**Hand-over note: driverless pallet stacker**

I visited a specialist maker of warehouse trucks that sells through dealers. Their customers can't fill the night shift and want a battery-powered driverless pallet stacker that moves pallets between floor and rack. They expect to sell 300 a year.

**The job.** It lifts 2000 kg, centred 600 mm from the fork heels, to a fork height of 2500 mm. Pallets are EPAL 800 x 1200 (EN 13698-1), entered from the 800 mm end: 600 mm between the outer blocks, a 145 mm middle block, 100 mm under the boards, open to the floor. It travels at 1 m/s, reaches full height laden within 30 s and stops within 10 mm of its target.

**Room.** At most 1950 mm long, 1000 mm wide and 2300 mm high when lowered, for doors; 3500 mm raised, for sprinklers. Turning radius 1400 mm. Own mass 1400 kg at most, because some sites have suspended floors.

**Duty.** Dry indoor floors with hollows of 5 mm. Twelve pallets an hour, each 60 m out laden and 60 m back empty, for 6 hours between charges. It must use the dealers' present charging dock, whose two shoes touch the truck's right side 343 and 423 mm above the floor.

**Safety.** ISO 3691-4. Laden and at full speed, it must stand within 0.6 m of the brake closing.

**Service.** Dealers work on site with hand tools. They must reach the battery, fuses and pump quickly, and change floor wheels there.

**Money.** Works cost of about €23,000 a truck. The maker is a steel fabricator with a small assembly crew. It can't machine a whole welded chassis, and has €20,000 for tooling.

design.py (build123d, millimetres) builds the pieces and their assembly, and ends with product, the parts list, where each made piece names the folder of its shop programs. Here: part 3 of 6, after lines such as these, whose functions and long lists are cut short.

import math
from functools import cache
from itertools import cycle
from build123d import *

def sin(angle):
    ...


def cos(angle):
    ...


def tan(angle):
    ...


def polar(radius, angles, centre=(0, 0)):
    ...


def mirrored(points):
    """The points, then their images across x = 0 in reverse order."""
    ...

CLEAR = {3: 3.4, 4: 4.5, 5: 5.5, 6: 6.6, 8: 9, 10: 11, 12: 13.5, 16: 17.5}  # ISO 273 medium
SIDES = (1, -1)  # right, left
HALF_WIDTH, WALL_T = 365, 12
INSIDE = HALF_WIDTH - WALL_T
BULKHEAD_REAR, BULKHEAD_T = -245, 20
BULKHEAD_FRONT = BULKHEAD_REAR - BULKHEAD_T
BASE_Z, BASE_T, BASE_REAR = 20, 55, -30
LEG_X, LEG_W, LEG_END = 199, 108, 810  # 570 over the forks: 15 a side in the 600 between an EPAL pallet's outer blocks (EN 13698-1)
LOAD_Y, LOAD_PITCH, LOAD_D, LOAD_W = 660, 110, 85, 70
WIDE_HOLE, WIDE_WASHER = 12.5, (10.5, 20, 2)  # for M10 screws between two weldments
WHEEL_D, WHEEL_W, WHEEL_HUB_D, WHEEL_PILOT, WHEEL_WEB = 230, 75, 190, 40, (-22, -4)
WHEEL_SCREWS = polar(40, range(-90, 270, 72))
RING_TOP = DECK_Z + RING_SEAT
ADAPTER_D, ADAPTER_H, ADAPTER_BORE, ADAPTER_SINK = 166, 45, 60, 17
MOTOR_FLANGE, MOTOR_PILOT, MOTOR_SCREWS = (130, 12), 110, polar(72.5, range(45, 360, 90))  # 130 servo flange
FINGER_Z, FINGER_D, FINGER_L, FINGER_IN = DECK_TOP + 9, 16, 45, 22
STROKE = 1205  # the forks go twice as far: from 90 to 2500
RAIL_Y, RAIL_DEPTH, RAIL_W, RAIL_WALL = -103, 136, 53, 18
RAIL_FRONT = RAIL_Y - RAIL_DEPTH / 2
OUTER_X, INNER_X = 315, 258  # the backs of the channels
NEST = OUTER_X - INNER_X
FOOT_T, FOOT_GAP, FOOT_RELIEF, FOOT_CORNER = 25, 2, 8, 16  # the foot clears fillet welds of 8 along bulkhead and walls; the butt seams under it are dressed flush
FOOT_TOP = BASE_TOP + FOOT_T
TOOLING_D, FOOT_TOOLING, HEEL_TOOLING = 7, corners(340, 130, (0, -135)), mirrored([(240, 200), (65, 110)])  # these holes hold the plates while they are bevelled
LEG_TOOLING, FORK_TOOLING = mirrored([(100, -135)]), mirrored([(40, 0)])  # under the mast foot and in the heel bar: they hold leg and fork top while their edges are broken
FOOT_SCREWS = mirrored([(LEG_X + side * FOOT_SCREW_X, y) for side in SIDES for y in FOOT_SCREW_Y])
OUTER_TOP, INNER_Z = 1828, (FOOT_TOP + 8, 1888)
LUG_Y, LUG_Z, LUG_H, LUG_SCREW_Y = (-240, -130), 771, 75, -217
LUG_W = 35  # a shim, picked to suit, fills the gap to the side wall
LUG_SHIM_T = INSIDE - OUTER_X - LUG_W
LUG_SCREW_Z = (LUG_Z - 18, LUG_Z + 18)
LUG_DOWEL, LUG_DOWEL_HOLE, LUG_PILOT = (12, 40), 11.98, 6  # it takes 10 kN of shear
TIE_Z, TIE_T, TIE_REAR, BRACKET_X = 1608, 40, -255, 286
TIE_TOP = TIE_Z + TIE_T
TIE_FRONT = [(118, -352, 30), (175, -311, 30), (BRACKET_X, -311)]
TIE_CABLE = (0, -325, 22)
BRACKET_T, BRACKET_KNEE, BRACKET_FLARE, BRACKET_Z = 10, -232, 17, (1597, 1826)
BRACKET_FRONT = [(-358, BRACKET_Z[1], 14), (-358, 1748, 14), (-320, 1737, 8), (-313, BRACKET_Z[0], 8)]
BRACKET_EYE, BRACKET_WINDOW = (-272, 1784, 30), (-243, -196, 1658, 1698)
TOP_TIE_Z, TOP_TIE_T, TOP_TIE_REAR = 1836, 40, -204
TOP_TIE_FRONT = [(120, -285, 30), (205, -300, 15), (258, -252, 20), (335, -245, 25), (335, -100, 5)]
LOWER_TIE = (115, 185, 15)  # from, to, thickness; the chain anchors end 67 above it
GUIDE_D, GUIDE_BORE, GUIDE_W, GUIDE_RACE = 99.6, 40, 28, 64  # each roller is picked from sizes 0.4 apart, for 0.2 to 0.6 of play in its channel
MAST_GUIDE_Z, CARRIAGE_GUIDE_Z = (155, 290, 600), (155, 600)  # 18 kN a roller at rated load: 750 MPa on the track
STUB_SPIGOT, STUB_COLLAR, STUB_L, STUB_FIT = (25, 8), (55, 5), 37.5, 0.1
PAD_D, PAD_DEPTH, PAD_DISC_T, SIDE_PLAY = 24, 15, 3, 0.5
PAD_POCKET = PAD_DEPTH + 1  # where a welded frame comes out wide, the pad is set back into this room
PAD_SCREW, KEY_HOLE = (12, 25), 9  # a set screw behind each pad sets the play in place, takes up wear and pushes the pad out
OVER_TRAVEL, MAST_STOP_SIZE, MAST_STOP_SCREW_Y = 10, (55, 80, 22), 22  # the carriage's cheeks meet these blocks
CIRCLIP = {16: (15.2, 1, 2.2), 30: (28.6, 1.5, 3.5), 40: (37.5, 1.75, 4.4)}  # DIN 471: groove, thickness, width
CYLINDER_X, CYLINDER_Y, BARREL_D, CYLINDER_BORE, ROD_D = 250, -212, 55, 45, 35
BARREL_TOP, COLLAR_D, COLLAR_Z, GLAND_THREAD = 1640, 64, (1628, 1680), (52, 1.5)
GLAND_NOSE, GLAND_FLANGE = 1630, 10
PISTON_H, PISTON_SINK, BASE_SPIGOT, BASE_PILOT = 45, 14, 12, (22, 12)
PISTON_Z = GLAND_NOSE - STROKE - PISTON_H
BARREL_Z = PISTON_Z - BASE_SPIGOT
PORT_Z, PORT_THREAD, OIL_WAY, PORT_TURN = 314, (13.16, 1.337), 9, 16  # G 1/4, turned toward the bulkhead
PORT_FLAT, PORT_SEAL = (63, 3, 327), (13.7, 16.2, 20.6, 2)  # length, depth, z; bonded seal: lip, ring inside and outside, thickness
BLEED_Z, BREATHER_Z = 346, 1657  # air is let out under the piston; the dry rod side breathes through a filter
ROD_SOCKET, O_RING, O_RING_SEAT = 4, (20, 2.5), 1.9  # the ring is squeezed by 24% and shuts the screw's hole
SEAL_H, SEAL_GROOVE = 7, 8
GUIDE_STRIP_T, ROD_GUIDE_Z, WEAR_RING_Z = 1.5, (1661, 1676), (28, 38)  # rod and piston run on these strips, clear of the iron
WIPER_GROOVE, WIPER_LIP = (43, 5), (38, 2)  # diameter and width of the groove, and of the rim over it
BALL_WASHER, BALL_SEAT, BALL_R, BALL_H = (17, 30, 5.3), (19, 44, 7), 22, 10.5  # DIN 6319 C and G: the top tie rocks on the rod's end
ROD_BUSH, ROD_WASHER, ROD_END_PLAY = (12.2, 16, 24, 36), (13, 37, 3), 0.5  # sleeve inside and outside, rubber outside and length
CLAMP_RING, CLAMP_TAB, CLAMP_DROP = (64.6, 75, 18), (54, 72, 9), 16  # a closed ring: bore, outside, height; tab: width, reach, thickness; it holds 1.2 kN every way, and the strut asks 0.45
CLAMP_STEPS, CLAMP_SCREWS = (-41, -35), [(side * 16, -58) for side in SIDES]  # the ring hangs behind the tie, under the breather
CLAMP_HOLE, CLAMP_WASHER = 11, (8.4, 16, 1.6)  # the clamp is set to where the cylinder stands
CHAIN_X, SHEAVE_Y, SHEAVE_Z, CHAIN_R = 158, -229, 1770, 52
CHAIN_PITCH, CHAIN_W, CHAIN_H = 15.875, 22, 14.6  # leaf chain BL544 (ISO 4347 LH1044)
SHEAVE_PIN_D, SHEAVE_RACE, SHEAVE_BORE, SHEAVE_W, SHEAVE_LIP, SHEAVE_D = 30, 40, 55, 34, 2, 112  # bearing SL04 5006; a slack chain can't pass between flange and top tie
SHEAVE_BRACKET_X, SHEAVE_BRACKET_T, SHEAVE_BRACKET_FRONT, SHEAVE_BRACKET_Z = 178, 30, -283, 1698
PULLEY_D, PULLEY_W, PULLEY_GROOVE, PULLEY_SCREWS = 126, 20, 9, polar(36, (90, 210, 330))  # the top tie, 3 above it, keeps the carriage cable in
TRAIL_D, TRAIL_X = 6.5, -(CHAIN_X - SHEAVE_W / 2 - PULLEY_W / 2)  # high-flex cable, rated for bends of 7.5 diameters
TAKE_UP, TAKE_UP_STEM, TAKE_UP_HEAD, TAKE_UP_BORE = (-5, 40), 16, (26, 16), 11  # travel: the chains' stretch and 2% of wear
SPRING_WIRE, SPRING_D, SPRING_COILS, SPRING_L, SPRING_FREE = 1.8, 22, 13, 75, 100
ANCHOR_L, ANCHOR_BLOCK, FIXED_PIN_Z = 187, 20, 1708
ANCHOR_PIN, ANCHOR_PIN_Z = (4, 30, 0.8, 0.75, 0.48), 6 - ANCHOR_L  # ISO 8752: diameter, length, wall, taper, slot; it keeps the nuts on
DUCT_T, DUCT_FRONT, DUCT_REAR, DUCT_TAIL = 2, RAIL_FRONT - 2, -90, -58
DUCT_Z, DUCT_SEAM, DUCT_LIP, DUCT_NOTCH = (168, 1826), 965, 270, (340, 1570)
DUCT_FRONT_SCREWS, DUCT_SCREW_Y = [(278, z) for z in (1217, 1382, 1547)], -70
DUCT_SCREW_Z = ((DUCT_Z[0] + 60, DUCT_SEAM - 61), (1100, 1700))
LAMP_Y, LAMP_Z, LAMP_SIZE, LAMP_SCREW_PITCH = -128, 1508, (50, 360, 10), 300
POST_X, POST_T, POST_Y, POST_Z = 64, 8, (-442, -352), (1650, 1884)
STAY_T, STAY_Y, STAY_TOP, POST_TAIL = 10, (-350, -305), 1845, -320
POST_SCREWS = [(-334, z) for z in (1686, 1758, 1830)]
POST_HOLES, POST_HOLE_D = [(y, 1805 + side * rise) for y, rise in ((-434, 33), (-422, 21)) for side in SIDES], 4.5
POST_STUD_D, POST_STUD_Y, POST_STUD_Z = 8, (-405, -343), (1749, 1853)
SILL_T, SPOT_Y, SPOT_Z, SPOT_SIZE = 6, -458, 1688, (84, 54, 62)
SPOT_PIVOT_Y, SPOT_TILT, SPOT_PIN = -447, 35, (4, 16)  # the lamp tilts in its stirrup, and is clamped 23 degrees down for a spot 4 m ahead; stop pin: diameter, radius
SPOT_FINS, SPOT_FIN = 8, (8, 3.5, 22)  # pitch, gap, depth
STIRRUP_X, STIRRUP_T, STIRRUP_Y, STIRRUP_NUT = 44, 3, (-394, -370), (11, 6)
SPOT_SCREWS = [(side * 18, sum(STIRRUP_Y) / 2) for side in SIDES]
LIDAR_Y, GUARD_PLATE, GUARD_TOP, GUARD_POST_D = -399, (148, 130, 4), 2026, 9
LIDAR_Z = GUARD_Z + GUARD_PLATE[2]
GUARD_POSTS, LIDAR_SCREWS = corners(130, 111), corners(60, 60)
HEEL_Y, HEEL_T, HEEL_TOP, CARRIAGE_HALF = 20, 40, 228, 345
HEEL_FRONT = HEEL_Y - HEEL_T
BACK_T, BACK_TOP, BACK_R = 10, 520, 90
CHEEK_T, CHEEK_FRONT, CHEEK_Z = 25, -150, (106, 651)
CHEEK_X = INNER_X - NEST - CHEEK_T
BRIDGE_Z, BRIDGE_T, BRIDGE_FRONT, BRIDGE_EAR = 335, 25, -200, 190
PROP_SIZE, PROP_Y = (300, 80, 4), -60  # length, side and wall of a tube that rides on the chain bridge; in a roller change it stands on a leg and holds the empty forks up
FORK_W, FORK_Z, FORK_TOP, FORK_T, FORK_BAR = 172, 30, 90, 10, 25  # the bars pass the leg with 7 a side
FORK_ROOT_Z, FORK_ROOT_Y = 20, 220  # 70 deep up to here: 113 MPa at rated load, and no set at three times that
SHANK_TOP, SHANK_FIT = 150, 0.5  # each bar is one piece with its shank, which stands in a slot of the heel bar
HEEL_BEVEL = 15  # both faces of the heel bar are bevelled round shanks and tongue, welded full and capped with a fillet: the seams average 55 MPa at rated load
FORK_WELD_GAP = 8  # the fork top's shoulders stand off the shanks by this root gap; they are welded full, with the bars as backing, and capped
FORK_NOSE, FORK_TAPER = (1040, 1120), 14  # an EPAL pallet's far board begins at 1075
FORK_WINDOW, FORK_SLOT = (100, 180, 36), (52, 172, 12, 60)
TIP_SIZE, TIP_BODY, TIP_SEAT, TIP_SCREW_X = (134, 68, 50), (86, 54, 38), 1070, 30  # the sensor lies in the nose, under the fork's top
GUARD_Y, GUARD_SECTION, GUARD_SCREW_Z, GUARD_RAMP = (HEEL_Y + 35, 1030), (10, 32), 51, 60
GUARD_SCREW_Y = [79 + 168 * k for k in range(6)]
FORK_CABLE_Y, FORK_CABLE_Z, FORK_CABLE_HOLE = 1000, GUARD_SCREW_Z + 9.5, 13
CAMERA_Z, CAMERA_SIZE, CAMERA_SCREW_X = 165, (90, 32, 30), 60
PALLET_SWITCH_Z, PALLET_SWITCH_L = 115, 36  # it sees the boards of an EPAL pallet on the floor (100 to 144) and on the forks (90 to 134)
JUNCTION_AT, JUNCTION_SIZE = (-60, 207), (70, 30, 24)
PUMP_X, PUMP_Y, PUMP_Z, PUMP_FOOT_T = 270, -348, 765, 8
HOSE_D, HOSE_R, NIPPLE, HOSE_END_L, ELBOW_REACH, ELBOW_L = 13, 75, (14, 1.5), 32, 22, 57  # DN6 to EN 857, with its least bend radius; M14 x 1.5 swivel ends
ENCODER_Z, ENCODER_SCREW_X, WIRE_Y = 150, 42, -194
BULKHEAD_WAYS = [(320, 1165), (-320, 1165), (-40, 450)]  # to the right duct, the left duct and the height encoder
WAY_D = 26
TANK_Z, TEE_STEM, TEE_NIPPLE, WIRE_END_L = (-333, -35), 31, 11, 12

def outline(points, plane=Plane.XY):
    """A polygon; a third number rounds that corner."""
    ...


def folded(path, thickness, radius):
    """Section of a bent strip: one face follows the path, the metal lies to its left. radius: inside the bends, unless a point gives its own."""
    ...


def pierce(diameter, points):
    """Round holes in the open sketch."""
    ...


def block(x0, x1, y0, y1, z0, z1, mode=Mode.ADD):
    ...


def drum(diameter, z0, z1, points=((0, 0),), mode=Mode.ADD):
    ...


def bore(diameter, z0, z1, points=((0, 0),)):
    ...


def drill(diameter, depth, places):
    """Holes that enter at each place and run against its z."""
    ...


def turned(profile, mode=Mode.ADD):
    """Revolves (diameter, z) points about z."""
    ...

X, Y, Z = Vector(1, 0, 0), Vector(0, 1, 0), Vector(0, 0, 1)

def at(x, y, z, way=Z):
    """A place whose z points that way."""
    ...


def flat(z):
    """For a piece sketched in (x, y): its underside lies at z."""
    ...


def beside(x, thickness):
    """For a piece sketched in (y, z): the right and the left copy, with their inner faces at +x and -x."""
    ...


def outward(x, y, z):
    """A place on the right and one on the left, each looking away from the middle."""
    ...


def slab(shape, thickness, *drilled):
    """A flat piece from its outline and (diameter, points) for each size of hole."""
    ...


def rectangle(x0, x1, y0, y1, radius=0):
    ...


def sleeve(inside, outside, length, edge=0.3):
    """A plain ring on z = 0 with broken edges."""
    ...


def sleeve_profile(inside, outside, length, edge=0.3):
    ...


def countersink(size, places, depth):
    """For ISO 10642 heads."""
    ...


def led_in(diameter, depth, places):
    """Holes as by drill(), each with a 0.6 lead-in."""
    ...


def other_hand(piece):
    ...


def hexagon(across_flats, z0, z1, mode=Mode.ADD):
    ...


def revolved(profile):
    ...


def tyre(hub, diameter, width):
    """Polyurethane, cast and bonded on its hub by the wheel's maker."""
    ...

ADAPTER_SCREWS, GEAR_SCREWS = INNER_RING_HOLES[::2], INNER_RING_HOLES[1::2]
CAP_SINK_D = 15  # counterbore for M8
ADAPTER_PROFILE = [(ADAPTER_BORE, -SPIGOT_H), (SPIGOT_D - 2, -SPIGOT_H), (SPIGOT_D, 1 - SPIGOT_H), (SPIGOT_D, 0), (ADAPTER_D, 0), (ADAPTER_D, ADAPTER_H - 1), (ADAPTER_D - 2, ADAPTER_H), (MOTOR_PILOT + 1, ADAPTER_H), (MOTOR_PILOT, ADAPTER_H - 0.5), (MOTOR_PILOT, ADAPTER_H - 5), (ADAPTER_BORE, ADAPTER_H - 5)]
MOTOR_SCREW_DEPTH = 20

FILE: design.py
def make_motor_adapter():
    with BuildPart() as adapter:
        turned(ADAPTER_PROFILE)
        bore(CLEAR[8], 0, ADAPTER_H, ADAPTER_SCREWS)
        bore(CAP_SINK_D, ADAPTER_H - ADAPTER_SINK, ADAPTER_H, ADAPTER_SCREWS)
        bore(8, ADAPTER_H - MOTOR_SCREW_DEPTH, ADAPTER_H, MOTOR_SCREWS)
        drill(FINGER_D - 0.02, FINGER_IN + 1, [FINGER_SEAT])
    return adapter.part


FINGER_SEAT = at(0, -ADAPTER_D / 2, FINGER_Z - RING_TOP, -Y)
WHEEL_HUB_PROFILE = [(130, -WHEEL_W / 2), (WHEEL_HUB_D - 2, -WHEEL_W / 2), (WHEEL_HUB_D, 1 - WHEEL_W / 2), (WHEEL_HUB_D, WHEEL_W / 2 - 1), (WHEEL_HUB_D - 2, WHEEL_W / 2), (160, WHEEL_W / 2), (160, WHEEL_WEB[1]), (WHEEL_PILOT + 1, WHEEL_WEB[1]), (WHEEL_PILOT, WHEEL_WEB[1] - 0.5), (WHEEL_PILOT, WHEEL_WEB[0]), (130, WHEEL_WEB[0])]


def make_drive_hub():
    with BuildPart() as hub:
        turned(WHEEL_HUB_PROFILE)
        bore(CLEAR[10], *WHEEL_WEB, WHEEL_SCREWS)
    return hub.part


def make_drive_tyre():
    return tyre(WHEEL_HUB_D, WHEEL_D, WHEEL_W - 2)


# ================================================================ mast
def upright(z0, z1):
    """The channel's back lies on x = 0, its flanges point to -x."""
    half, wall = RAIL_DEPTH / 2, RAIL_WALL
    extrude(flat(z0) * outline([(0, -half), (0, half), (-RAIL_W, half), (-RAIL_W, half - wall), (-wall, half - wall), (-wall, wall - half), (-RAIL_W, wall - half), (-RAIL_W, -half)]), z1 - z0)


DUCT_SCREW_DEPTH = 12


def make_outer_upright_right():
    with BuildPart() as rail:
        upright(FOOT_TOP, OUTER_TOP)
        drill(5, DUCT_SCREW_DEPTH, [at(x - OUTER_X, -RAIL_DEPTH / 2, z, -Y) for x, z in DUCT_FRONT_SCREWS])
        drill(5, DUCT_SCREW_DEPTH, [at(0, DUCT_SCREW_Y - RAIL_Y, z, X) for zs in DUCT_SCREW_Z for z in zs])
    return rail.part


def make_outer_upright_left():
    return other_hand(make_outer_upright_right())


MAST_STOP_Z = CHEEK_Z[1] + STROKE + OVER_TRAVEL + MAST_STOP_SIZE[2] / 2


def make_inner_upright():
    """The stubs stand in blind seats, so the carriage's pads run on a web broken only by small key holes."""
    with BuildPart() as rail:
        upright(*INNER_Z)
        led_in(STUB_SPIGOT[0], STUB_SPIGOT[1] + 1, [at(0, 0, z, X) for z in MAST_GUIDE_Z])
        with Locations(*[at(-STUB_SPIGOT[1] - 1, 0, z, -X) for z in MAST_GUIDE_Z]):  # the drill's point
            Cone(STUB_SPIGOT[0] / 2, 0, STUB_SPIGOT[0] / 2 / tan(59), align=(Align.CENTER, Align.CENTER, Align.MIN), mode=Mode.SUBTRACT)
        led_in(KEY_HOLE, RAIL_WALL, [at(-RAIL_WALL, 0, z, -X) for z in MAST_GUIDE_Z])
        drill(10, RAIL_WALL, [at(0, side * MAST_STOP_SCREW_Y, MAST_STOP_Z, X) for side in SIDES])
    return rail.part


def make_mast_stop():
    """z = 0 lies on the web."""
    length, width, height = MAST_STOP_SIZE
    return slab(rectangle(-width / 2, width / 2, -height / 2, height / 2), length, (CLEAR[10], mirrored([(MAST_STOP_SCREW_Y, 0)])))


def foot_outline(past=0):
    half = INSIDE - FOOT_GAP
    return outline(mirrored([(half, BULKHEAD_REAR + FOOT_GAP, FOOT_CORNER), (half, BASE_REAR + FOOT_GAP + past)]))


def foot_blank():
    return slab(foot_outline(), FOOT_T, (CLEAR[16], FOOT_SCREWS), (TOOLING_D, FOOT_TOOLING), (BASE_PILOT[0] + 0.4, mirrored([(CYLINDER_X, CYLINDER_Y)])))


def make_mast_foot():
    with BuildPart() as foot:
        add(slab(foot_outline(), FOOT_T))
        chamfer(foot.edges().group_by(Axis.Z)[0].sort_by(Axis.Y)[:-1], FOOT_RELIEF)
        add(foot_blank(), mode=Mode.INTERSECT)
    return foot.part


def make_mast_lug():
    with BuildPart() as lug:
        block(0, LUG_W, *LUG_Y, -LUG_H / 2, LUG_H / 2)
        drill(10, LUG_W, [at(LUG_W, LUG_SCREW_Y, z - LUG_Z, X) for z in LUG_SCREW_Z])
        drill(LUG_DOWEL_HOLE, LUG_W, [at(LUG_W, LUG_SCREW_Y, 0, X)])
    return lug.part


def make_lug_shim():
    return slab(rectangle(LUG_SCREW_Y - 20, LUG_SCREW_Y + 20, LUG_Z - LUG_H / 2, LUG_Z + LUG_H / 2, 3), LUG_SHIM_T, (WIDE_HOLE, [(LUG_SCREW_Y, z) for z in (*LUG_SCREW_Z, LUG_Z)]))


BRACKET_END = (BRACKET_X + (RAIL_FRONT - BRACKET_KNEE) * tan(BRACKET_FLARE), RAIL_FRONT)


def make_head_bracket_right():
    """Carries the fixed tie; the eye is for hoisting the truck."""
    front = BRACKET_FRONT[0][0]
    with BuildPart() as bracket:
        extrude(flat(BRACKET_Z[0]) * folded([BRACKET_END, (BRACKET_X, BRACKET_KNEE), (BRACKET_X, front)], BRACKET_T, 15), BRACKET_Z[1] - BRACKET_Z[0])
        extrude(outline([*BRACKET_FRONT, (0, BRACKET_Z[0]), (0, BRACKET_Z[1])], Plane.YZ), HALF_WIDTH, mode=Mode.INTERSECT)
        drill(BRACKET_EYE[2], BRACKET_T, [at(BRACKET_X + BRACKET_T, *BRACKET_EYE[:2], X)])
        y0, y1, z0, z1 = BRACKET_WINDOW
        extrude(flat(z0) * outline([(BRACKET_X - 5, y0), (BRACKET_X + 35, y0), (BRACKET_X + 35, y1 - 40 * tan(BRACKET_FLARE) + 6), (BRACKET_X - 5, y1 + 6)]), z1 - z0, mode=Mode.SUBTRACT)
    return bracket.part


def make_head_bracket_left():
    return other_hand(make_head_bracket_right())


CLAMP_SCREW_POINTS = [(side * CYLINDER_X + x, CYLINDER_Y + y) for side in SIDES for x, y in CLAMP_SCREWS]
FIXED_RUN_Y, LIVE_RUN_Y = SHEAVE_Y - CHAIN_R, SHEAVE_Y + CHAIN_R


def make_fixed_tie():
    shape = outline(mirrored([*TIE_FRONT, (BRACKET_X, TIE_REAR)]))
    return slab(shape, TIE_T, (CLEAR[16], mirrored([(CHAIN_X, FIXED_RUN_Y)])), (8, CLAMP_SCREW_POINTS), (TIE_CABLE[2], [TIE_CABLE[:2]]), (16, [(TRAIL_X, FIXED_RUN_Y)]))


def make_top_tie():
    lip, arm = INNER_X - RAIL_W, TOP_TIE_FRONT[-1][1]
    shape = outline(mirrored([*TOP_TIE_FRONT, (INNER_X, arm), (INNER_X, RAIL_FRONT), (lip, RAIL_FRONT), (lip, TOP_TIE_REAR, 4)]))
    return slab(shape, TOP_TIE_T, (ROD_BUSH[2], mirrored([(CYLINDER_X, CYLINDER_Y)])))


def make_lower_tie():
    return slab(rectangle(RAIL_W - INNER_X, INNER_X - RAIL_W, *LOWER_TIE[:2]), LOWER_TIE[2])


def make_sheave_bracket():
    front, z = SHEAVE_BRACKET_FRONT, SHEAVE_BRACKET_Z
    shape = outline([(front, TOP_TIE_Z), (front, z + 26, 10), (front + 24, z, 10), (TOP_TIE_REAR, z, 6), (TOP_TIE_REAR, TOP_TIE_Z)])
    with BuildPart() as bracket:
        extrude(shape, SHEAVE_BRACKET_T)
        led_in(SHEAVE_PIN_D, SHEAVE_BRACKET_T, [at(SHEAVE_Y, SHEAVE_Z, SHEAVE_BRACKET_T), at(SHEAVE_Y, SHEAVE_Z, 0, -Z)])
    return bracket.part


def clip_groove(shaft, z, fit):
    groove, thickness, _ = CIRCLIP[shaft]
    return [(shaft - fit, z), (groove, z), (groove, z + thickness + 0.1), (shaft - fit, z + thickness + 0.1)]


STUB_CLIP_Z = STUB_COLLAR[1] + GUIDE_W
STUB_PROFILE = [(0, -STUB_SPIGOT[1]), (STUB_SPIGOT[0] - 2, -STUB_SPIGOT[1]), (STUB_SPIGOT[0] - STUB_FIT, 1 - STUB_SPIGOT[1]), (STUB_SPIGOT[0] - STUB_FIT, 0), (STUB_COLLAR[0], 0), STUB_COLLAR, (GUIDE_BORE - 0.02, STUB_COLLAR[1]),
                *clip_groove(GUIDE_BORE, STUB_CLIP_Z, 0.02), (GUIDE_BORE - 0.02, STUB_L - 0.5), (GUIDE_BORE - 1, STUB_L), (PAD_D, STUB_L), (PAD_D, STUB_L - PAD_POCKET), (0, STUB_L - PAD_POCKET)]
PAD_H = NEST - RAIL_WALL - SIDE_PLAY - STUB_L + PAD_DEPTH - PAD_DISC_T
PAD_PROFILE = [(0, 0), (PAD_D - 1, 0), (PAD_D + 0.08, 0.5), (PAD_D + 0.08, PAD_H - 0.5), (PAD_D - 1, PAD_H), (0, PAD_H)]


def make_roller_stub():
    with BuildPart() as stub:
        turned(STUB_PROFILE)
        bore(PAD_SCREW[0], -STUB_SPIGOT[1], STUB_L)
    return stub.part


def make_pad_disc():
    with BuildPart() as disc:
        drum(PAD_D - 0.5, 0, PAD_DISC_T)
    return disc.part


def make_side_pad():
    return revolved(PAD_PROFILE)


# ---------------------------------------------------------------- sheaves and chains; z runs inward from the bracket's inner face
SHEAVE_GAP = SHEAVE_BRACKET_X - CHAIN_X - SHEAVE_W / 2

PIN_CLIP_Z = SHEAVE_GAP + SHEAVE_W
PIN_END = PIN_CLIP_Z + 6
PIN_PROFILE = [(0, -SHEAVE_BRACKET_T - 4), (36, -SHEAVE_BRACKET_T - 4), (38, -SHEAVE_BRACKET_T - 3), (38, -SHEAVE_BRACKET_T), (SHEAVE_PIN_D + 0.04, -SHEAVE_BRACKET_T), (SHEAVE_PIN_D + 0.04, -1), (SHEAVE_PIN_D - 0.02, -0.5),
               *clip_groove(SHEAVE_PIN_D, PIN_CLIP_Z, 0.02), (SHEAVE_PIN_D - 0.02, PIN_END - 1), (SHEAVE_PIN_D - 2, PIN_END), (0, PIN_END)]
TREAD_D, TREAD = 2 * CHAIN_R - CHAIN_H - 0.2, (SHEAVE_W / 2 - CHAIN_W / 2 - 1.5, SHEAVE_W / 2 + CHAIN_W / 2 + 1.5)
SHEAVE_PROFILE = [(50, -SHEAVE_LIP), (SHEAVE_D - 2, -SHEAVE_LIP), (SHEAVE_D, 1 - SHEAVE_LIP), (SHEAVE_D, TREAD[0]), (TREAD_D, TREAD[0]), (TREAD_D, TREAD[1]), (SHEAVE_D, TREAD[1]), (SHEAVE_D, SHEAVE_W - 1),
                  (SHEAVE_D - 2, SHEAVE_W), (SHEAVE_BORE + 1, SHEAVE_W), (SHEAVE_BORE - 0.03, SHEAVE_W - 0.5), (SHEAVE_BORE - 0.03, 0), (50, 0)]  # its lip is shut in between bearing and bracket
PULLEY_ROOT, PULLEY_TREAD = 2 * CHAIN_R - TRAIL_D - 0.4, [(PULLEY_W - side * PULLEY_GROOVE) / 2 for side in SIDES]
PULLEY_PROFILE = [(56, 0), (PULLEY_D, 0), (PULLEY_D, PULLEY_TREAD[0]), *[(PULLEY_ROOT, z) for z in PULLEY_TREAD], (PULLEY_D, PULLEY_TREAD[1]), (PULLEY_D, PULLEY_W), (56, PULLEY_W)]
PIN_WASHER_PROFILE = sleeve_profile(SHEAVE_PIN_D + 0.3, 40, SHEAVE_GAP)


def make_sheave_pin():
    return revolved(PIN_PROFILE)


def make_pin_washer():
    return revolved(PIN_WASHER_PROFILE)


def make_sheave():
    with BuildPart() as sheave:
        turned(SHEAVE_PROFILE)
        bore(5, SHEAVE_W - 15, SHEAVE_W, PULLEY_SCREWS)
    return sheave.part


def make_cable_pulley():
    with BuildPart() as pulley:
        turned(PULLEY_PROFILE)
        bore(CLEAR[5], 0, PULLEY_W, PULLEY_SCREWS)
    return pulley.part


TAKE_UP_CLIP_Z, TAKE_UP_SHOULDER = SPRING_L + BRIDGE_T - TAKE_UP[0], (SPRING_D - 2 * SPRING_WIRE - 0.4, SPRING_L - TAKE_UP[1])
TAKE_UP_END = TAKE_UP_CLIP_Z + 4
TAKE_UP_PROFILE = [(0, -TAKE_UP_HEAD[1]), (TAKE_UP_HEAD[0] - 1, -TAKE_UP_HEAD[1]), (TAKE_UP_HEAD[0], 0.5 - TAKE_UP_HEAD[1]), (TAKE_UP_HEAD[0], 0), (TAKE_UP_SHOULDER[0], 0), TAKE_UP_SHOULDER, (TAKE_UP_STEM - 0.02, TAKE_UP_SHOULDER[1]),
                   *clip_groove(TAKE_UP_STEM, TAKE_UP_CLIP_Z, 0.02), (TAKE_UP_STEM - 0.02, TAKE_UP_END - 0.5), (TAKE_UP_STEM - 1, TAKE_UP_END), (0, TAKE_UP_END)]


def make_tension_sleeve():
    """Slides in the chain bridge. The carriage cable is gripped in its head, and the spring on z = 0 keeps it taut."""
    with BuildPart() as piece:
        turned(TAKE_UP_PROFILE)
        bore(TAKE_UP_BORE, -TAKE_UP_HEAD[1], TAKE_UP_END)
        bore(16, -TAKE_UP_HEAD[1], -3)
    return piece.part


def make_tension_spring():
    with BuildPart() as spring:
        drum(SPRING_D, 0, SPRING_L)
        bore(SPRING_D - 2 * SPRING_WIRE, 0, SPRING_L)
    return spring.part


CHAIN_LINKS, CHAIN_PIN_D = 98, 6
LIVE_PIN_Z = SHEAVE_Z - (CHAIN_LINKS * CHAIN_PITCH - (SHEAVE_Z - FIXED_PIN_Z) - math.pi * CHAIN_R)


def make_chain_anchor():
    """M16 anchor bolt; the chain's end pin lies at the origin, across its fork."""
    with BuildPart() as anchor:
        drum(16, -ANCHOR_L, -ANCHOR_BLOCK)
        extrude(outline([(-9, -ANCHOR_BLOCK), (9, -ANCHOR_BLOCK), (9, 7, 6), (-9, 7, 6)], Plane.YZ), CHAIN_W / 2 + 3, both=True)
        block(0.9 - CHAIN_W / 2, CHAIN_W / 2 - 0.9, -9, 9, -8, 7, Mode.SUBTRACT)
        Cylinder(CHAIN_PIN_D / 2, CHAIN_W + 9, rotation=(0, 90, 0))
        drill(ANCHOR_PIN[0], 16, [at(8, 0, ANCHOR_PIN_Z, X)])
    return anchor.part


def make_anchor_pin():
    diameter, length, wall, taper, slot = ANCHOR_PIN
    with BuildPart() as pin:
        drum(diameter, -length, 0)
        chamfer(pin.edges().filter_by(GeomType.CIRCLE), taper, wall / 2)
        bore(diameter - 2 * wall, -length, 0)
        block(-slot / 2, slot / 2, -diameter, 0, -length, 0, Mode.SUBTRACT)
    return pin.part


# ---------------------------------------------------------------- lift cylinders; z as in the truck
CYLINDER_BASE_PROFILE = [(0, FOOT_TOP - BASE_PILOT[1]), (BASE_PILOT[0] - 2, FOOT_TOP - BASE_PILOT[1]), (BASE_PILOT[0], FOOT_TOP - BASE_PILOT[1] + 1), (BASE_PILOT[0], FOOT_TOP), (BARREL_D, FOOT_TOP), (BARREL_D, BARREL_Z),
                         (CYLINDER_BORE - 0.4, BARREL_Z), (CYLINDER_BORE - 0.4, PISTON_Z - 1), (CYLINDER_BORE - 2, PISTON_Z), (0, PISTON_Z)]
COLLAR_LEAD_IN = [(CYLINDER_BORE + 3.5, BARREL_TOP + 14), (CYLINDER_BORE + 0.2, BARREL_TOP + 8)]  # closes the piston seal's lip
COLLAR_PROFILE = [(BARREL_D + 0.4, COLLAR_Z[0]), (COLLAR_D, COLLAR_Z[0]), (COLLAR_D, COLLAR_Z[1] - 1), (COLLAR_D - 2, COLLAR_Z[1]), (GLAND_THREAD[0], COLLAR_Z[1]), (GLAND_THREAD[0], BARREL_TOP + 14),
                  *COLLAR_LEAD_IN, (CYLINDER_BORE + 0.2, BARREL_TOP), (BARREL_D + 0.4, BARREL_TOP)]
GLAND_TOP, GLAND_BORE, GLAND_THREAD_Z = COLLAR_Z[1] + GLAND_FLANGE, ROD_D + 0.6, (COLLAR_Z[1] - 20, COLLAR_Z[1] - 4)
WIPER_Z, ROD_GUIDE_D, WEAR_RING_D = (GLAND_TOP - WIPER_LIP[1] - WIPER_GROOVE[1], GLAND_TOP - WIPER_LIP[1]), ROD_D + 2 * GUIDE_STRIP_T, CYLINDER_BORE - 2 * GUIDE_STRIP_T
GLAND_PROFILE = [(GLAND_BORE + 2, GLAND_NOSE), (CYLINDER_BORE - 2, GLAND_NOSE), (CYLINDER_BORE - 0.4, GLAND_NOSE + 1), (CYLINDER_BORE - 0.4, GLAND_THREAD_Z[0]), (GLAND_THREAD[0], GLAND_THREAD_Z[0]), (GLAND_THREAD[0], GLAND_THREAD_Z[1]),
                 (GLAND_THREAD[0] - 2.4, GLAND_THREAD_Z[1]), (GLAND_THREAD[0] - 2.4, COLLAR_Z[1]), (COLLAR_D - 2, COLLAR_Z[1]), (COLLAR_D - 2, GLAND_TOP - 1), (COLLAR_D - 4, GLAND_TOP), (WIPER_LIP[0], GLAND_TOP),
                 (WIPER_LIP[0], WIPER_Z[1]), *[(WIPER_GROOVE[0], z) for z in WIPER_Z[::-1]], (GLAND_BORE, WIPER_Z[0]),
                 (GLAND_BORE, ROD_GUIDE_Z[1]), *[(ROD_GUIDE_D, z) for z in ROD_GUIDE_Z[::-1]], (GLAND_BORE, ROD_GUIDE_Z[0]), (GLAND_BORE, GLAND_NOSE + 1)]
PISTON_D, PISTON_SEAL_Z, ROD_SEAT, O_RING_D = CYLINDER_BORE - 0.5, 16, PISTON_H - ROD_SOCKET, O_RING[0] + 2 * O_RING[1]
PISTON_PROFILE = [(20, 0), (PISTON_D - 2, 0), (PISTON_D, 1), (PISTON_D, PISTON_SEAL_Z), (ROD_D, PISTON_SEAL_Z), (ROD_D, PISTON_SEAL_Z + SEAL_GROOVE), (PISTON_D, PISTON_SEAL_Z + SEAL_GROOVE),
                  (PISTON_D, WEAR_RING_Z[0]), *[(WEAR_RING_D, z) for z in WEAR_RING_Z], (PISTON_D, WEAR_RING_Z[1]), (PISTON_D, PISTON_H - 1),
                  (PISTON_D - 2, PISTON_H), (ROD_D + 0.1, PISTON_H), (ROD_D + 0.1, ROD_SEAT), (O_RING_D, ROD_SEAT), (O_RING_D, ROD_SEAT - O_RING_SEAT), (CLEAR[12], ROD_SEAT - O_RING_SEAT), (CLEAR[12], PISTON_SINK), (20, PISTON_SINK)]
ROD_Z, ROD_TAP, ROD_LEAD_IN = (PISTON_Z + ROD_SEAT, TOP_TIE_Z - BALL_H), 32, 1
ROD_SLEEVE_L = BALL_H + TOP_TIE_T + ROD_END_PLAY
PORT, PORT_DEPTH = at(PORT_FLAT[1] - BARREL_D / 2, 0, PORT_Z, -X), 30
BLEED, BREATHER = at(PORT.position.X, 0, BLEED_Z, -X), at(-COLLAR_D / 2, 0, BREATHER_Z, -X)
BURST_VALVE, BURST_VALVE_L = PORT * flat(PORT_SEAL[3]), 26


def make_cylinder_base():
    with BuildPart() as base:
        turned(CYLINDER_BASE_PROFILE)
        bore(OIL_WAY, PORT_Z, PISTON_Z)
        block(-BARREL_D, PORT.position.X, -BARREL_D, BARREL_D, PORT_FLAT[2] - PORT_FLAT[0] / 2, PORT_FLAT[2] + PORT_FLAT[0] / 2, Mode.SUBTRACT)  # the seals of port and bleed valve lie here
        drill(PORT_THREAD[0], PORT_DEPTH, [PORT])
        drill(8, PORT_DEPTH, [BLEED])
    return base.part


def make_cylinder_barrel():
    with BuildPart() as barrel:
        drum(BARREL_D, BARREL_Z, BARREL_TOP)
        bore(CYLINDER_BORE, BARREL_Z, BARREL_TOP)
    return barrel.part


def make_cylinder_collar():
    with BuildPart() as collar:
        turned(COLLAR_PROFILE)
        drill(5, COLLAR_D / 4, [BREATHER])
    return collar.part


SPANNER_HOLES, SPANNER_D = polar(26.5, (0, 180)), 4.5


def make_cylinder_gland():
    with BuildPart() as gland:
        turned(GLAND_PROFILE)
        bore(SPANNER_D, GLAND_TOP - 5, GLAND_TOP, SPANNER_HOLES)
    return gland.part


def make_piston():
    return revolved(PISTON_PROFILE)


def make_piston_rod():
    with BuildPart() as rod:
        drum(ROD_D, *ROD_Z)
        chamfer(rod.edges().filter_by(GeomType.CIRCLE), ROD_LEAD_IN)
        drill(12, ROD_TAP, [at(0, 0, ROD_Z[1]), at(0, 0, ROD_Z[0], -Z)])
    return rod.part


def make_o_ring():
    with BuildPart() as ring:
        Torus((O_RING[0] + O_RING[1]) / 2, O_RING[1] / 2)
    return ring.part


def make_port_seal_lip():
    lip, web, _, thickness = PORT_SEAL
    return revolved([(lip, 0.6), (lip + 0.6, -0.3), (lip + 1.2, -0.3), (web, 0), (web, thickness), (lip + 1.2, thickness + 0.3), (lip + 0.6, thickness + 0.3), (lip, thickness - 0.6)])


def make_u_cup():
    """Its heel lies on z = 0, its lips look down."""
    inner, outer = ROD_D, CYLINDER_BORE
    return revolved([(inner + 0.4, 0), (outer - 0.4, 0), (outer, 1.3 - SEAL_H), (outer - 1.2, -SEAL_H), (outer - 3, -SEAL_H), ((inner + outer) / 2, -3.8), (inner + 3, -SEAL_H), (inner + 1.2, -SEAL_H), (inner, 1.3 - SEAL_H)])


def make_rod_wiper():
    (outside, width), (lip, rim) = WIPER_GROOVE, WIPER_LIP
    return revolved([(ROD_D + 2, 0), (outside, 0), (outside, width - 0.1), (lip - 0.2, width - 0.1), (ROD_D + 1.2, width + rim + 1), (ROD_D, width + rim + 1), (ROD_D + 2, 3)])


def make_rod_guide():
    return sleeve(ROD_D + 0.04, ROD_GUIDE_D, ROD_GUIDE_Z[1] - ROD_GUIDE_Z[0] - 0.2, 0.1)


def make_wear_ring():
    return sleeve(WEAR_RING_D, CYLINDER_BORE - 0.04, WEAR_RING_Z[1] - WEAR_RING_Z[0] - 0.2, 0.1)


def ball_face(mode):
    """The sphere on which washer and seat bear."""
    with Locations((0, 0, BALL_WASHER[2] - math.sqrt(BALL_R**2 - (BALL_WASHER[0] / 2) ** 2))):
        Sphere(BALL_R, mode=mode)


def make_ball_washer():
    inside, outside, height = BALL_WASHER
    with BuildPart() as washer:
        drum(outside, 0, height + 1)
        ball_face(Mode.INTERSECT)
        bore(inside, 0, height + 1)
    return washer.part


def make_ball_seat():
    inside, outside, height = BALL_SEAT
    with BuildPart() as seat:
        drum(outside, BALL_H - height, BALL_H)
        ball_face(Mode.SUBTRACT)
        bore(inside, 0, BALL_H)
    return seat.part


def make_bleed_valve():
    with BuildPart() as valve:
        drum(8, -10, 0)
        hexagon(13, 0, 6)
        turned([(0, 6), (6, 6), (6, 14), (8, 15), (6, 19), (0, 19)])
    return valve.part


def make_breather():
    with BuildPart() as breather:
        drum(5, -4, 0)
        hexagon(8, 0, 3)
        turned([(0, 3), (7, 3), (7, 7, 2), (0, 7)])
        bore(2.5, -4, 5)
    return breather.part


def clamp_blank(inside):
    (_, outside, _), (width, reach, thickness) = CLAMP_RING, CLAMP_TAB
    with BuildSketch() as shape:
        Circle(outside / 2)
        add(rectangle(-width / 2, width / 2, -reach, 0, 6))
        fillet(shape.vertices().filter_by_position(Axis.Y, -outside / 2, -1), 10)
    return slab(shape.sketch, CLAMP_DROP + thickness, (inside, [(0, 0)]), (CLAMP_HOLE, CLAMP_SCREWS))


def make_cylinder_clamp():
    """The ring's underside lies on z = 0."""
    (inside, outside, height), (_, reach, thickness) = CLAMP_RING, CLAMP_TAB
    with BuildPart() as clamp:
        add(clamp_blank(inside))
        block(-outside, outside, -reach, CLAMP_STEPS[0], 0, CLAMP_DROP, Mode.SUBTRACT)
        block(-outside, outside, CLAMP_STEPS[1], outside, height, CLAMP_DROP + thickness, Mode.SUBTRACT)
    return clamp.part


def make_burst_valve():
    with BuildPart() as valve:
        drum(PORT_THREAD[0], -12, 0)
        hexagon(22, 0, 14)
        drum(NIPPLE[0], 14, BURST_VALVE_L)
        bore(6, -12, BURST_VALVE_L)
    return valve.part


# ---------------------------------------------------------------- lamp ducts and sensor post
DUCT_PATH = [(DUCT_LIP, DUCT_FRONT), (HALF_WIDTH, DUCT_FRONT), (HALF_WIDTH, DUCT_REAR), (OUTER_X + DUCT_T, DUCT_REAR), (OUTER_X + DUCT_T, DUCT_TAIL)]
LAMP_SCREW_Z = [LAMP_Z + side * LAMP_SCREW_PITCH / 2 for side in SIDES]


def duct(path, z0, z1, screws):
    extrude(flat(z0) * folded(path, DUCT_T, 2), z1 - z0)
    drill(CLEAR[5], DUCT_T, [at(OUTER_X + DUCT_T, DUCT_SCREW_Y, z, X) for z in screws])


def make_lower_duct():
    with BuildPart() as piece:
        duct(DUCT_PATH[1:], DUCT_Z[0], DUCT_SEAM - 1, DUCT_SCREW_Z[0])
    return piece.part


def make_upper_duct_right():
    with BuildPart() as piece:
        duct(DUCT_PATH, DUCT_SEAM + 1, DUCT_Z[1], DUCT_SCREW_Z[1])
        block(0, DUCT_NOTCH[0], DUCT_FRONT, RAIL_FRONT, DUCT_NOTCH[1], DUCT_Z[1], Mode.SUBTRACT)
        drill(CLEAR[5], DUCT_T, [at(x, DUCT_FRONT, z, -Y) for x, z in DUCT_FRONT_SCREWS])
        drill(WAY_D, DUCT_T, [at(DUCT_WAY[0], DUCT_FRONT, DUCT_WAY[1], -Y)])
        drill(CLEAR[4], DUCT_T, [at(HALF_WIDTH, LAMP_Y, z, X) for z in LAMP_SCREW_Z])
        drill(9, DUCT_T, [at(HALF_WIDTH, LAMP_Y, LAMP_Z, X)])
    return piece.part


DUCT_WAY = (331, BULKHEAD_WAYS[0][1])


def make_upper_duct_left():
    return other_hand(make_upper_duct_right())


def make_side_lamp():
    width, length, height = LAMP_SIZE
    with BuildPart() as lamp:
        extrude(rectangle(-width / 2, width / 2, -length / 2, length / 2, 12), height)
        chamfer(lamp.edges().group_by(Axis.Z)[-1], 6)
        bore(4, 0, 7, [(0, z - LAMP_Z) for z in LAMP_SCREW_Z])
    return lamp.part


def make_post_stay():
    return slab(outline([(STAY_Y[0], TIE_TOP), (STAY_Y[1], TIE_TOP), (STAY_Y[1], STAY_TOP, 5), (STAY_Y[0], STAY_TOP, 5)]), STAY_T, (8, POST_SCREWS))


def make_post_cheek():
    shape = outline([(POST_Y[0], POST_Z[0], 4), (POST_TAIL, POST_Z[0], 4), (POST_TAIL, STAY_TOP, 4), (POST_Y[1], STAY_TOP, 4), (POST_Y[1], POST_Z[1]), (POST_Y[0], POST_Z[1])])
    return slab(shape, POST_T, (CLEAR[8], POST_SCREWS), (POST_HOLE_D, POST_HOLES))


def make_post_stud():
    with BuildPart() as piece:
        drum(POST_STUD_D, 0, POST_STUD_Y[1] - POST_STUD_Y[0])
    return piece.part


LIDAR_HOLES = [(x, LIDAR_Y + y) for x, y in LIDAR_SCREWS]


def make_post_cap():
    return slab(rectangle(-POST_X - POST_T, POST_X + POST_T, *POST_Y), POST_T, (CLEAR[5], LIDAR_HOLES))


def make_post_sill():
    return slab(rectangle(-POST_X, POST_X, POST_Y[0] + 4, POST_Y[1] - 8), SILL_T, (CLEAR[6], SPOT_SCREWS))


def guard_outline():
    return rectangle(-GUARD_PLATE[0] / 2, GUARD_PLATE[0] / 2, -GUARD_PLATE[1] / 2, GUARD_PLATE[1] / 2, 5)


def make_lidar_plate():
    return slab(guard_outline(), GUARD_PLATE[2], (CLEAR[5], LIDAR_SCREWS), (CLEAR[4], GUARD_POSTS))


def make_guard_roof():
    with BuildPart() as roof:
        extrude(guard_outline(), GUARD_PLATE[2])
        countersink(4, [(*p, GUARD_PLATE[2]) for p in GUARD_POSTS], GUARD_PLATE[2])
    return roof.part


GUARD_POST_L, GUARD_POST_TAP = GUARD_TOP - GUARD_PLATE[2] - LIDAR_Z, 14


def make_guard_post():
    with BuildPart() as post:
        drum(GUARD_POST_D, 0, GUARD_POST_L)
        drill(4, GUARD_POST_TAP, [at(0, 0, GUARD_POST_L), at(0, 0, 0, -Z)])
    return post.part


def make_lidar_base():
    with BuildPart() as base:
        extrude(rectangle(-45, 45, -45, 45, 16), 20)
        bore(5, 0, 10, LIDAR_SCREWS)
    return base.part


def make_lidar_body():
    with BuildPart() as body:
        extrude(flat(20) * rectangle(-45, 45, -45, 45, 16), 16)
        loft([flat(36) * rectangle(-42, 42, -40, 42, 16), flat(56) * rectangle(-39, 39, -37, 39, 18)])
        with Locations(at(0, 51, 28, Y)):
            Cylinder(7, 13)  # M12 socket
        drill(4, 1, [at(side * 4, -45, 30, -Y) for side in SIDES])  # status lamps
    return body.part


def make_lidar_head():
    return revolved([(0, 56), (50, 56), (47, 102), (0, 102)])


def make_lidar_cap():
    return revolved([(0, 102), (72, 102), (72, 105), (56, 109), (0, 109)])


SPOT_PIVOTS = outward(STIRRUP_X, 0, SPOT_Y - SPOT_PIVOT_Y)
SILL_TOP = POST_Z[0] + SILL_T


def make_spot_case():
    """Blue warning spot; z is its beam."""
    (width, height, depth), (pitch, gap, fin) = SPOT_SIZE, SPOT_FIN
    with BuildPart() as case:
        with BuildSketch():
            SlotOverall(width, height)
        extrude(amount=-depth)
        fillet(case.edges().group_by(Axis.Z)[0], 14)
        with BuildSketch():
            SlotOverall(width - 12, height - 12)
        extrude(amount=-4, mode=Mode.SUBTRACT)
        with Locations((0, 0, fin / 2 - depth)), GridLocations(pitch, 0, SPOT_FINS, 1):
            Box(gap, height, fin, mode=Mode.SUBTRACT)
        with Locations((0, 0, SPOT_Y - SPOT_PIVOT_Y)):
            Cylinder(7, 2 * STIRRUP_X, rotation=(0, 90, 0))
            with Locations((0, 0, -SPOT_PIN[1])):
                Cylinder(SPOT_PIN[0] / 2, 2 * (STIRRUP_X + STIRRUP_T), rotation=(0, 90, 0))
        drill(6, 12, SPOT_PIVOTS)
    return case.part


def make_spot_stirrup():
    """Two screws clamp the lamp between its arms; y and z as in the truck."""
    (front, rear), (nut_d, nut_h), (pin, reach), top = STIRRUP_Y, STIRRUP_NUT, SPOT_PIN, SILL_TOP + STIRRUP_T
    with BuildSketch() as arm:
        add(outline([(front, SILL_TOP), (rear, SILL_TOP), (rear, SILL_TOP + 12, 6), (SPOT_PIVOT_Y + 20, SPOT_Z + 17, 8), (SPOT_Y + 2, SPOT_Z + 9, 7), (SPOT_Y + 2, SPOT_Z - 9, 7), (front, SILL_TOP + 8)]))
        SlotArc(CenterArc((SPOT_PIVOT_Y, SPOT_Z), reach, 0, SPOT_TILT, mode=Mode.PRIVATE), pin + 0.1, mode=Mode.SUBTRACT)
    with BuildPart() as stirrup:
        add([place * slab(arm.sketch, STIRRUP_T, (CLEAR[6], [(SPOT_PIVOT_Y, SPOT_Z)])) for place in beside(STIRRUP_X, STIRRUP_T)])
        block(-STIRRUP_X, STIRRUP_X, front, rear, SILL_TOP, top)
        drum(nut_d, top, top + nut_h, SPOT_SCREWS)  # weld nuts
        bore(6, SILL_TOP, top + nut_h, SPOT_SCREWS)
    return stirrup.part


def make_spot_lens():
    with BuildPart() as lens:
        with BuildSketch(Plane.XY.offset(-4)):
            SlotOverall(SPOT_SIZE[0] - 12, SPOT_SIZE[1] - 12)
        extrude(amount=6)
        fillet(lens.edges().group_by(Axis.Z)[-1], 2)
    return lens.part


# ================================================================ carriage and forks
FORK_INNER, FORK_UNDER = LEG_X - FORK_W / 2, FORK_TOP - FORK_T
FORK_CABLE_X, HEEL_CABLE_X = FORK_INNER - 3.3, FORK_INNER - HEEL_BEVEL - 10
CAMERA_SCREWS = [(side * CAMERA_SCREW_X, CAMERA_Z) for side in SIDES]
JUNCTION_SCREWS = [(JUNCTION_AT[0] + side * (JUNCTION_SIZE[0] / 2 + 7), JUNCTION_AT[1]) for side in SIDES]


def heel_notch(past=0):
    """For two shanks and the tongue of the right fork's top."""
    inner, outer = ((x - SHANK_FIT, x + FORK_BAR + SHANK_FIT) for x in (FORK_INNER, FORK_INNER + FORK_W - FORK_BAR))
    top = (SHANK_TOP + SHANK_FIT, 3 * SHANK_FIT)
    return [(inner[0], FORK_Z - past), *[(x, *top) for x in inner], (inner[1], FORK_TOP), (outer[0], FORK_TOP), *[(x, *top) for x in outer], (outer[1], FORK_Z - past)]


def heel_blank():
    half = [*heel_notch(), (CARRIAGE_HALF, FORK_Z, 5), (CARRIAGE_HALF, HEEL_TOP - 12), (CARRIAGE_HALF - 12, HEEL_TOP)]
    with BuildSketch() as shape:
        add(outline(mirrored(half)))
        with Locations((0, CAMERA_Z)):
            RectangleRounded(CAMERA_SIZE[0] + 8, CAMERA_SIZE[1] + 18, 6, mode=Mode.SUBTRACT)
    return slab(shape.sketch, HEEL_T)


def make_heel_bar():
    def round_notch(edge):
        middle = edge @ 0.5
        return abs(abs(middle.X) - LEG_X) < FORK_W / 2 + 1 and middle.Y < SHANK_TOP + 1

    with BuildPart() as bar:
        add(heel_blank())
        chamfer(bar.faces().filter_by(Plane.XY).edges().filter_by(round_notch), HEEL_BEVEL)
        bore(FORK_CABLE_HOLE, 0, HEEL_T, mirrored([(HEEL_CABLE_X, FORK_CABLE_Z)]))
        bore(18, 0, HEEL_T, [(0, PALLET_SWITCH_Z)])
        bore(TOOLING_D, 0, HEEL_T, HEEL_TOOLING)
        bore(5, HEEL_T - 14, HEEL_T, CAMERA_SCREWS + JUNCTION_SCREWS)
    return bar.part


def make_back_plate():
    return slab(outline(mirrored([(CARRIAGE_HALF - 12, HEEL_TOP), (CARRIAGE_HALF - 12, BACK_TOP, BACK_R)])), BACK_T)


def make_carriage_cheek():
    low, high = CHEEK_Z
    shape = outline([(CHEEK_FRONT, low, 10), (HEEL_FRONT, low), (HEEL_FRONT, HEEL_TOP), (-BACK_T / 2, HEEL_TOP), (-BACK_T / 2, BACK_TOP - 10), (RAIL_Y + 45, high, 15), (CHEEK_FRONT, high, 10)])
    return slab(shape, CHEEK_T, (STUB_SPIGOT[0], [(RAIL_Y, z) for z in CARRIAGE_GUIDE_Z]))


def make_chain_bridge():
    shape = outline(mirrored([(BRIDGE_EAR, BRIDGE_FRONT, 8), (BRIDGE_EAR, CHEEK_FRONT), (CHEEK_X, CHEEK_FRONT), (CHEEK_X, -BACK_T / 2)]))
    with BuildPart() as bridge:
        add(slab(shape, BRIDGE_T, (CLEAR[16], mirrored([(CHAIN_X, LIVE_RUN_Y)])), (TAKE_UP_STEM + 0.5, [(TRAIL_X, LIVE_RUN_Y)])))
        bore(4, 0, 10, [(0, WIRE_Y)])
        bore(8, 0, BRIDGE_T, [(0, PROP_Y)])
    return bridge.part


def make_fork_prop():
    """Square tube along x, on z = 0. The key reaches its screw through a hole in the upper wall."""
    length, side, wall = PROP_SIZE
    with BuildPart() as prop:
        extrude(Plane.YZ * rectangle(-side / 2, side / 2, 0, side, 2 * wall), length / 2, both=True)
        extrude(Plane.YZ * rectangle(wall - side / 2, side / 2 - wall, wall, side - wall, wall), length, both=True, mode=Mode.SUBTRACT)
        bore(CLEAR[8], 0, wall)
        bore(CAP_SINK_D, side - wall, side)
    return prop.part


def make_wire_end():
    with BuildPart() as end:
        hexagon(7, 0, WIRE_END_L)
        drum(4, -6, 0)
    return end.part


NOSE_SIDE = [(FORK_W / 2, FORK_NOSE[0]), (FORK_W / 2 - FORK_TAPER, FORK_NOSE[1])]


def make_fork_top():
    x, y, width, length = FORK_SLOT
    tongue = FORK_W / 2 - FORK_BAR - SHANK_FIT  # runs through the heel bar, and is welded at both its faces
    shoulder = HEEL_Y + FORK_WELD_GAP
    with BuildPart() as top:
        with BuildSketch():
            add(outline(mirrored([(tongue, HEEL_FRONT), (tongue, shoulder), (FORK_W / 2, shoulder), *NOSE_SIDE])))
            with Locations((0, LOAD_Y)):
                RectangleRounded(*FORK_WINDOW, mode=Mode.SUBTRACT)
            with Locations((x, y)):
                SlotOverall(length, width, rotation=90, mode=Mode.SUBTRACT)
            pierce(TOOLING_D, FORK_TOOLING)
        extrude(amount=FORK_T)
    return top.part


def make_outer_fork_bar(cable=False):
    shape = outline([(HEEL_FRONT, FORK_ROOT_Z, 8), (FORK_ROOT_Y, FORK_ROOT_Z), (FORK_NOSE[0], FORK_Z), (FORK_NOSE[0], FORK_UNDER), (HEEL_Y, FORK_UNDER), (HEEL_Y, SHANK_TOP), (HEEL_FRONT, SHANK_TOP)])
    return slab(shape, FORK_BAR, (5, [(y, GUARD_SCREW_Z) for y in GUARD_SCREW_Y]), *[(FORK_CABLE_HOLE, [(FORK_CABLE_Y, FORK_CABLE_Z)])] * cable)


def make_inner_fork_bar():
    return make_outer_fork_bar(cable=True)


TIP_Z = FORK_TOP - 6 - TIP_SIZE[2] / 2


def make_fork_nose():
    pocket, wall = TIP_BODY[0] / 2 + 2, TIP_SEAT - FORK_NOSE[0]
    with BuildPart() as nose:
        extrude(flat(FORK_Z) * outline(mirrored([*NOSE_SIDE, (pocket, FORK_NOSE[1]), (pocket, TIP_SEAT, 2)])), FORK_UNDER - FORK_Z)
        drill(CLEAR[5], wall, [at(side * TIP_SCREW_X, TIP_SEAT, TIP_Z, Y) for side in SIDES])
        drill(9, wall, [at(0, TIP_SEAT, TIP_Z, Y)])
    return nose.part


def make_tip_sensor():
    """Sprung flap with a switch and a photoelectric eye; its back lies on y = 0."""
    width, length, height = TIP_SIZE
    with BuildPart() as sensor:
        block(-TIP_BODY[0] / 2, TIP_BODY[0] / 2, 0, TIP_BODY[1], -TIP_BODY[2] / 2, TIP_BODY[2] / 2)
        block(-TIP_SCREW_X, TIP_SCREW_X, 0, length - 5, -12, 12)
        extrude(flat(-height / 2) * outline(mirrored([(width / 2, length - 6), (width / 2, length, 4)])), height)
        drill(5, 14, [at(side * TIP_SCREW_X, 0, 0, -Y) for side in SIDES])
        drill(18, 3, [at(0, length, 0, Y)])
    return sensor.part


GUARD_GROOVE = (6.6, FORK_CABLE_Z - GUARD_SCREW_Z)  # width and depth; from the middle
GUARD_HALF = [(0, GUARD_GROOVE[1] - GUARD_GROOVE[0] / 2), (-GUARD_GROOVE[0], GUARD_GROOVE[1] - GUARD_GROOVE[0] / 2), (-GUARD_GROOVE[0], GUARD_GROOVE[1] + GUARD_GROOVE[0] / 2), (0, GUARD_GROOVE[1] + GUARD_GROOVE[0] / 2),
              (0, GUARD_SECTION[1] / 2), (2 - GUARD_SECTION[0], GUARD_SECTION[1] / 2), (-GUARD_SECTION[0], GUARD_SECTION[1] / 2 - 2)]
GUARD_OUTLINE = GUARD_HALF + [(x, -z) for x, z in GUARD_HALF[::-1]]


def make_cable_guard():
    with BuildPart() as guard:
        extrude(Plane.XZ.offset(-GUARD_Y[0]) * outline(GUARD_OUTLINE), GUARD_Y[1] - GUARD_Y[0], dir=Y)
        split(bisect_by=Plane((0, GUARD_Y[1], 0), z_dir=(-sin(GUARD_RAMP), cos(GUARD_RAMP), 0)), keep=Keep.BOTTOM)  # a ramp, so that no pallet catches on its end
        countersink(5, [at(-GUARD_SECTION[0], y, 0, -X) for y in GUARD_SCREW_Y], GUARD_SECTION[0])
    return guard.part


def make_eared_box(size, screw_x, sunk):
    """A sensor or junction box with an ear at each side; z = 0 is the face that it is screwed to. sunk: its body lies behind that face."""
    width, height, depth = size
    with BuildPart() as box:
        extrude(rectangle(-screw_x - 7, screw_x + 7, -9, 9, 4), 3)
        extrude(rectangle(-width / 2, width / 2, -height / 2, height / 2, 5), -depth if sunk else depth)
        bore(CLEAR[5], 0, 3, [(side * screw_x, 0) for side in SIDES])
        if sunk:
            bore(14, -depth, 2 - depth, [(side * 22, 0) for side in SIDES])  # lens and lamp
    return box.part


def make_pallet_switch():
    with BuildPart() as switch:
        drum(18, -PALLET_SWITCH_L, 0)
        hexagon(24, 0, 4)
        drum(15, 4, 26)
    return switch.part


# ================================================================ hydraulics, battery and electrics
PUMP_REAR = BULKHEAD_FRONT - PUMP_Y
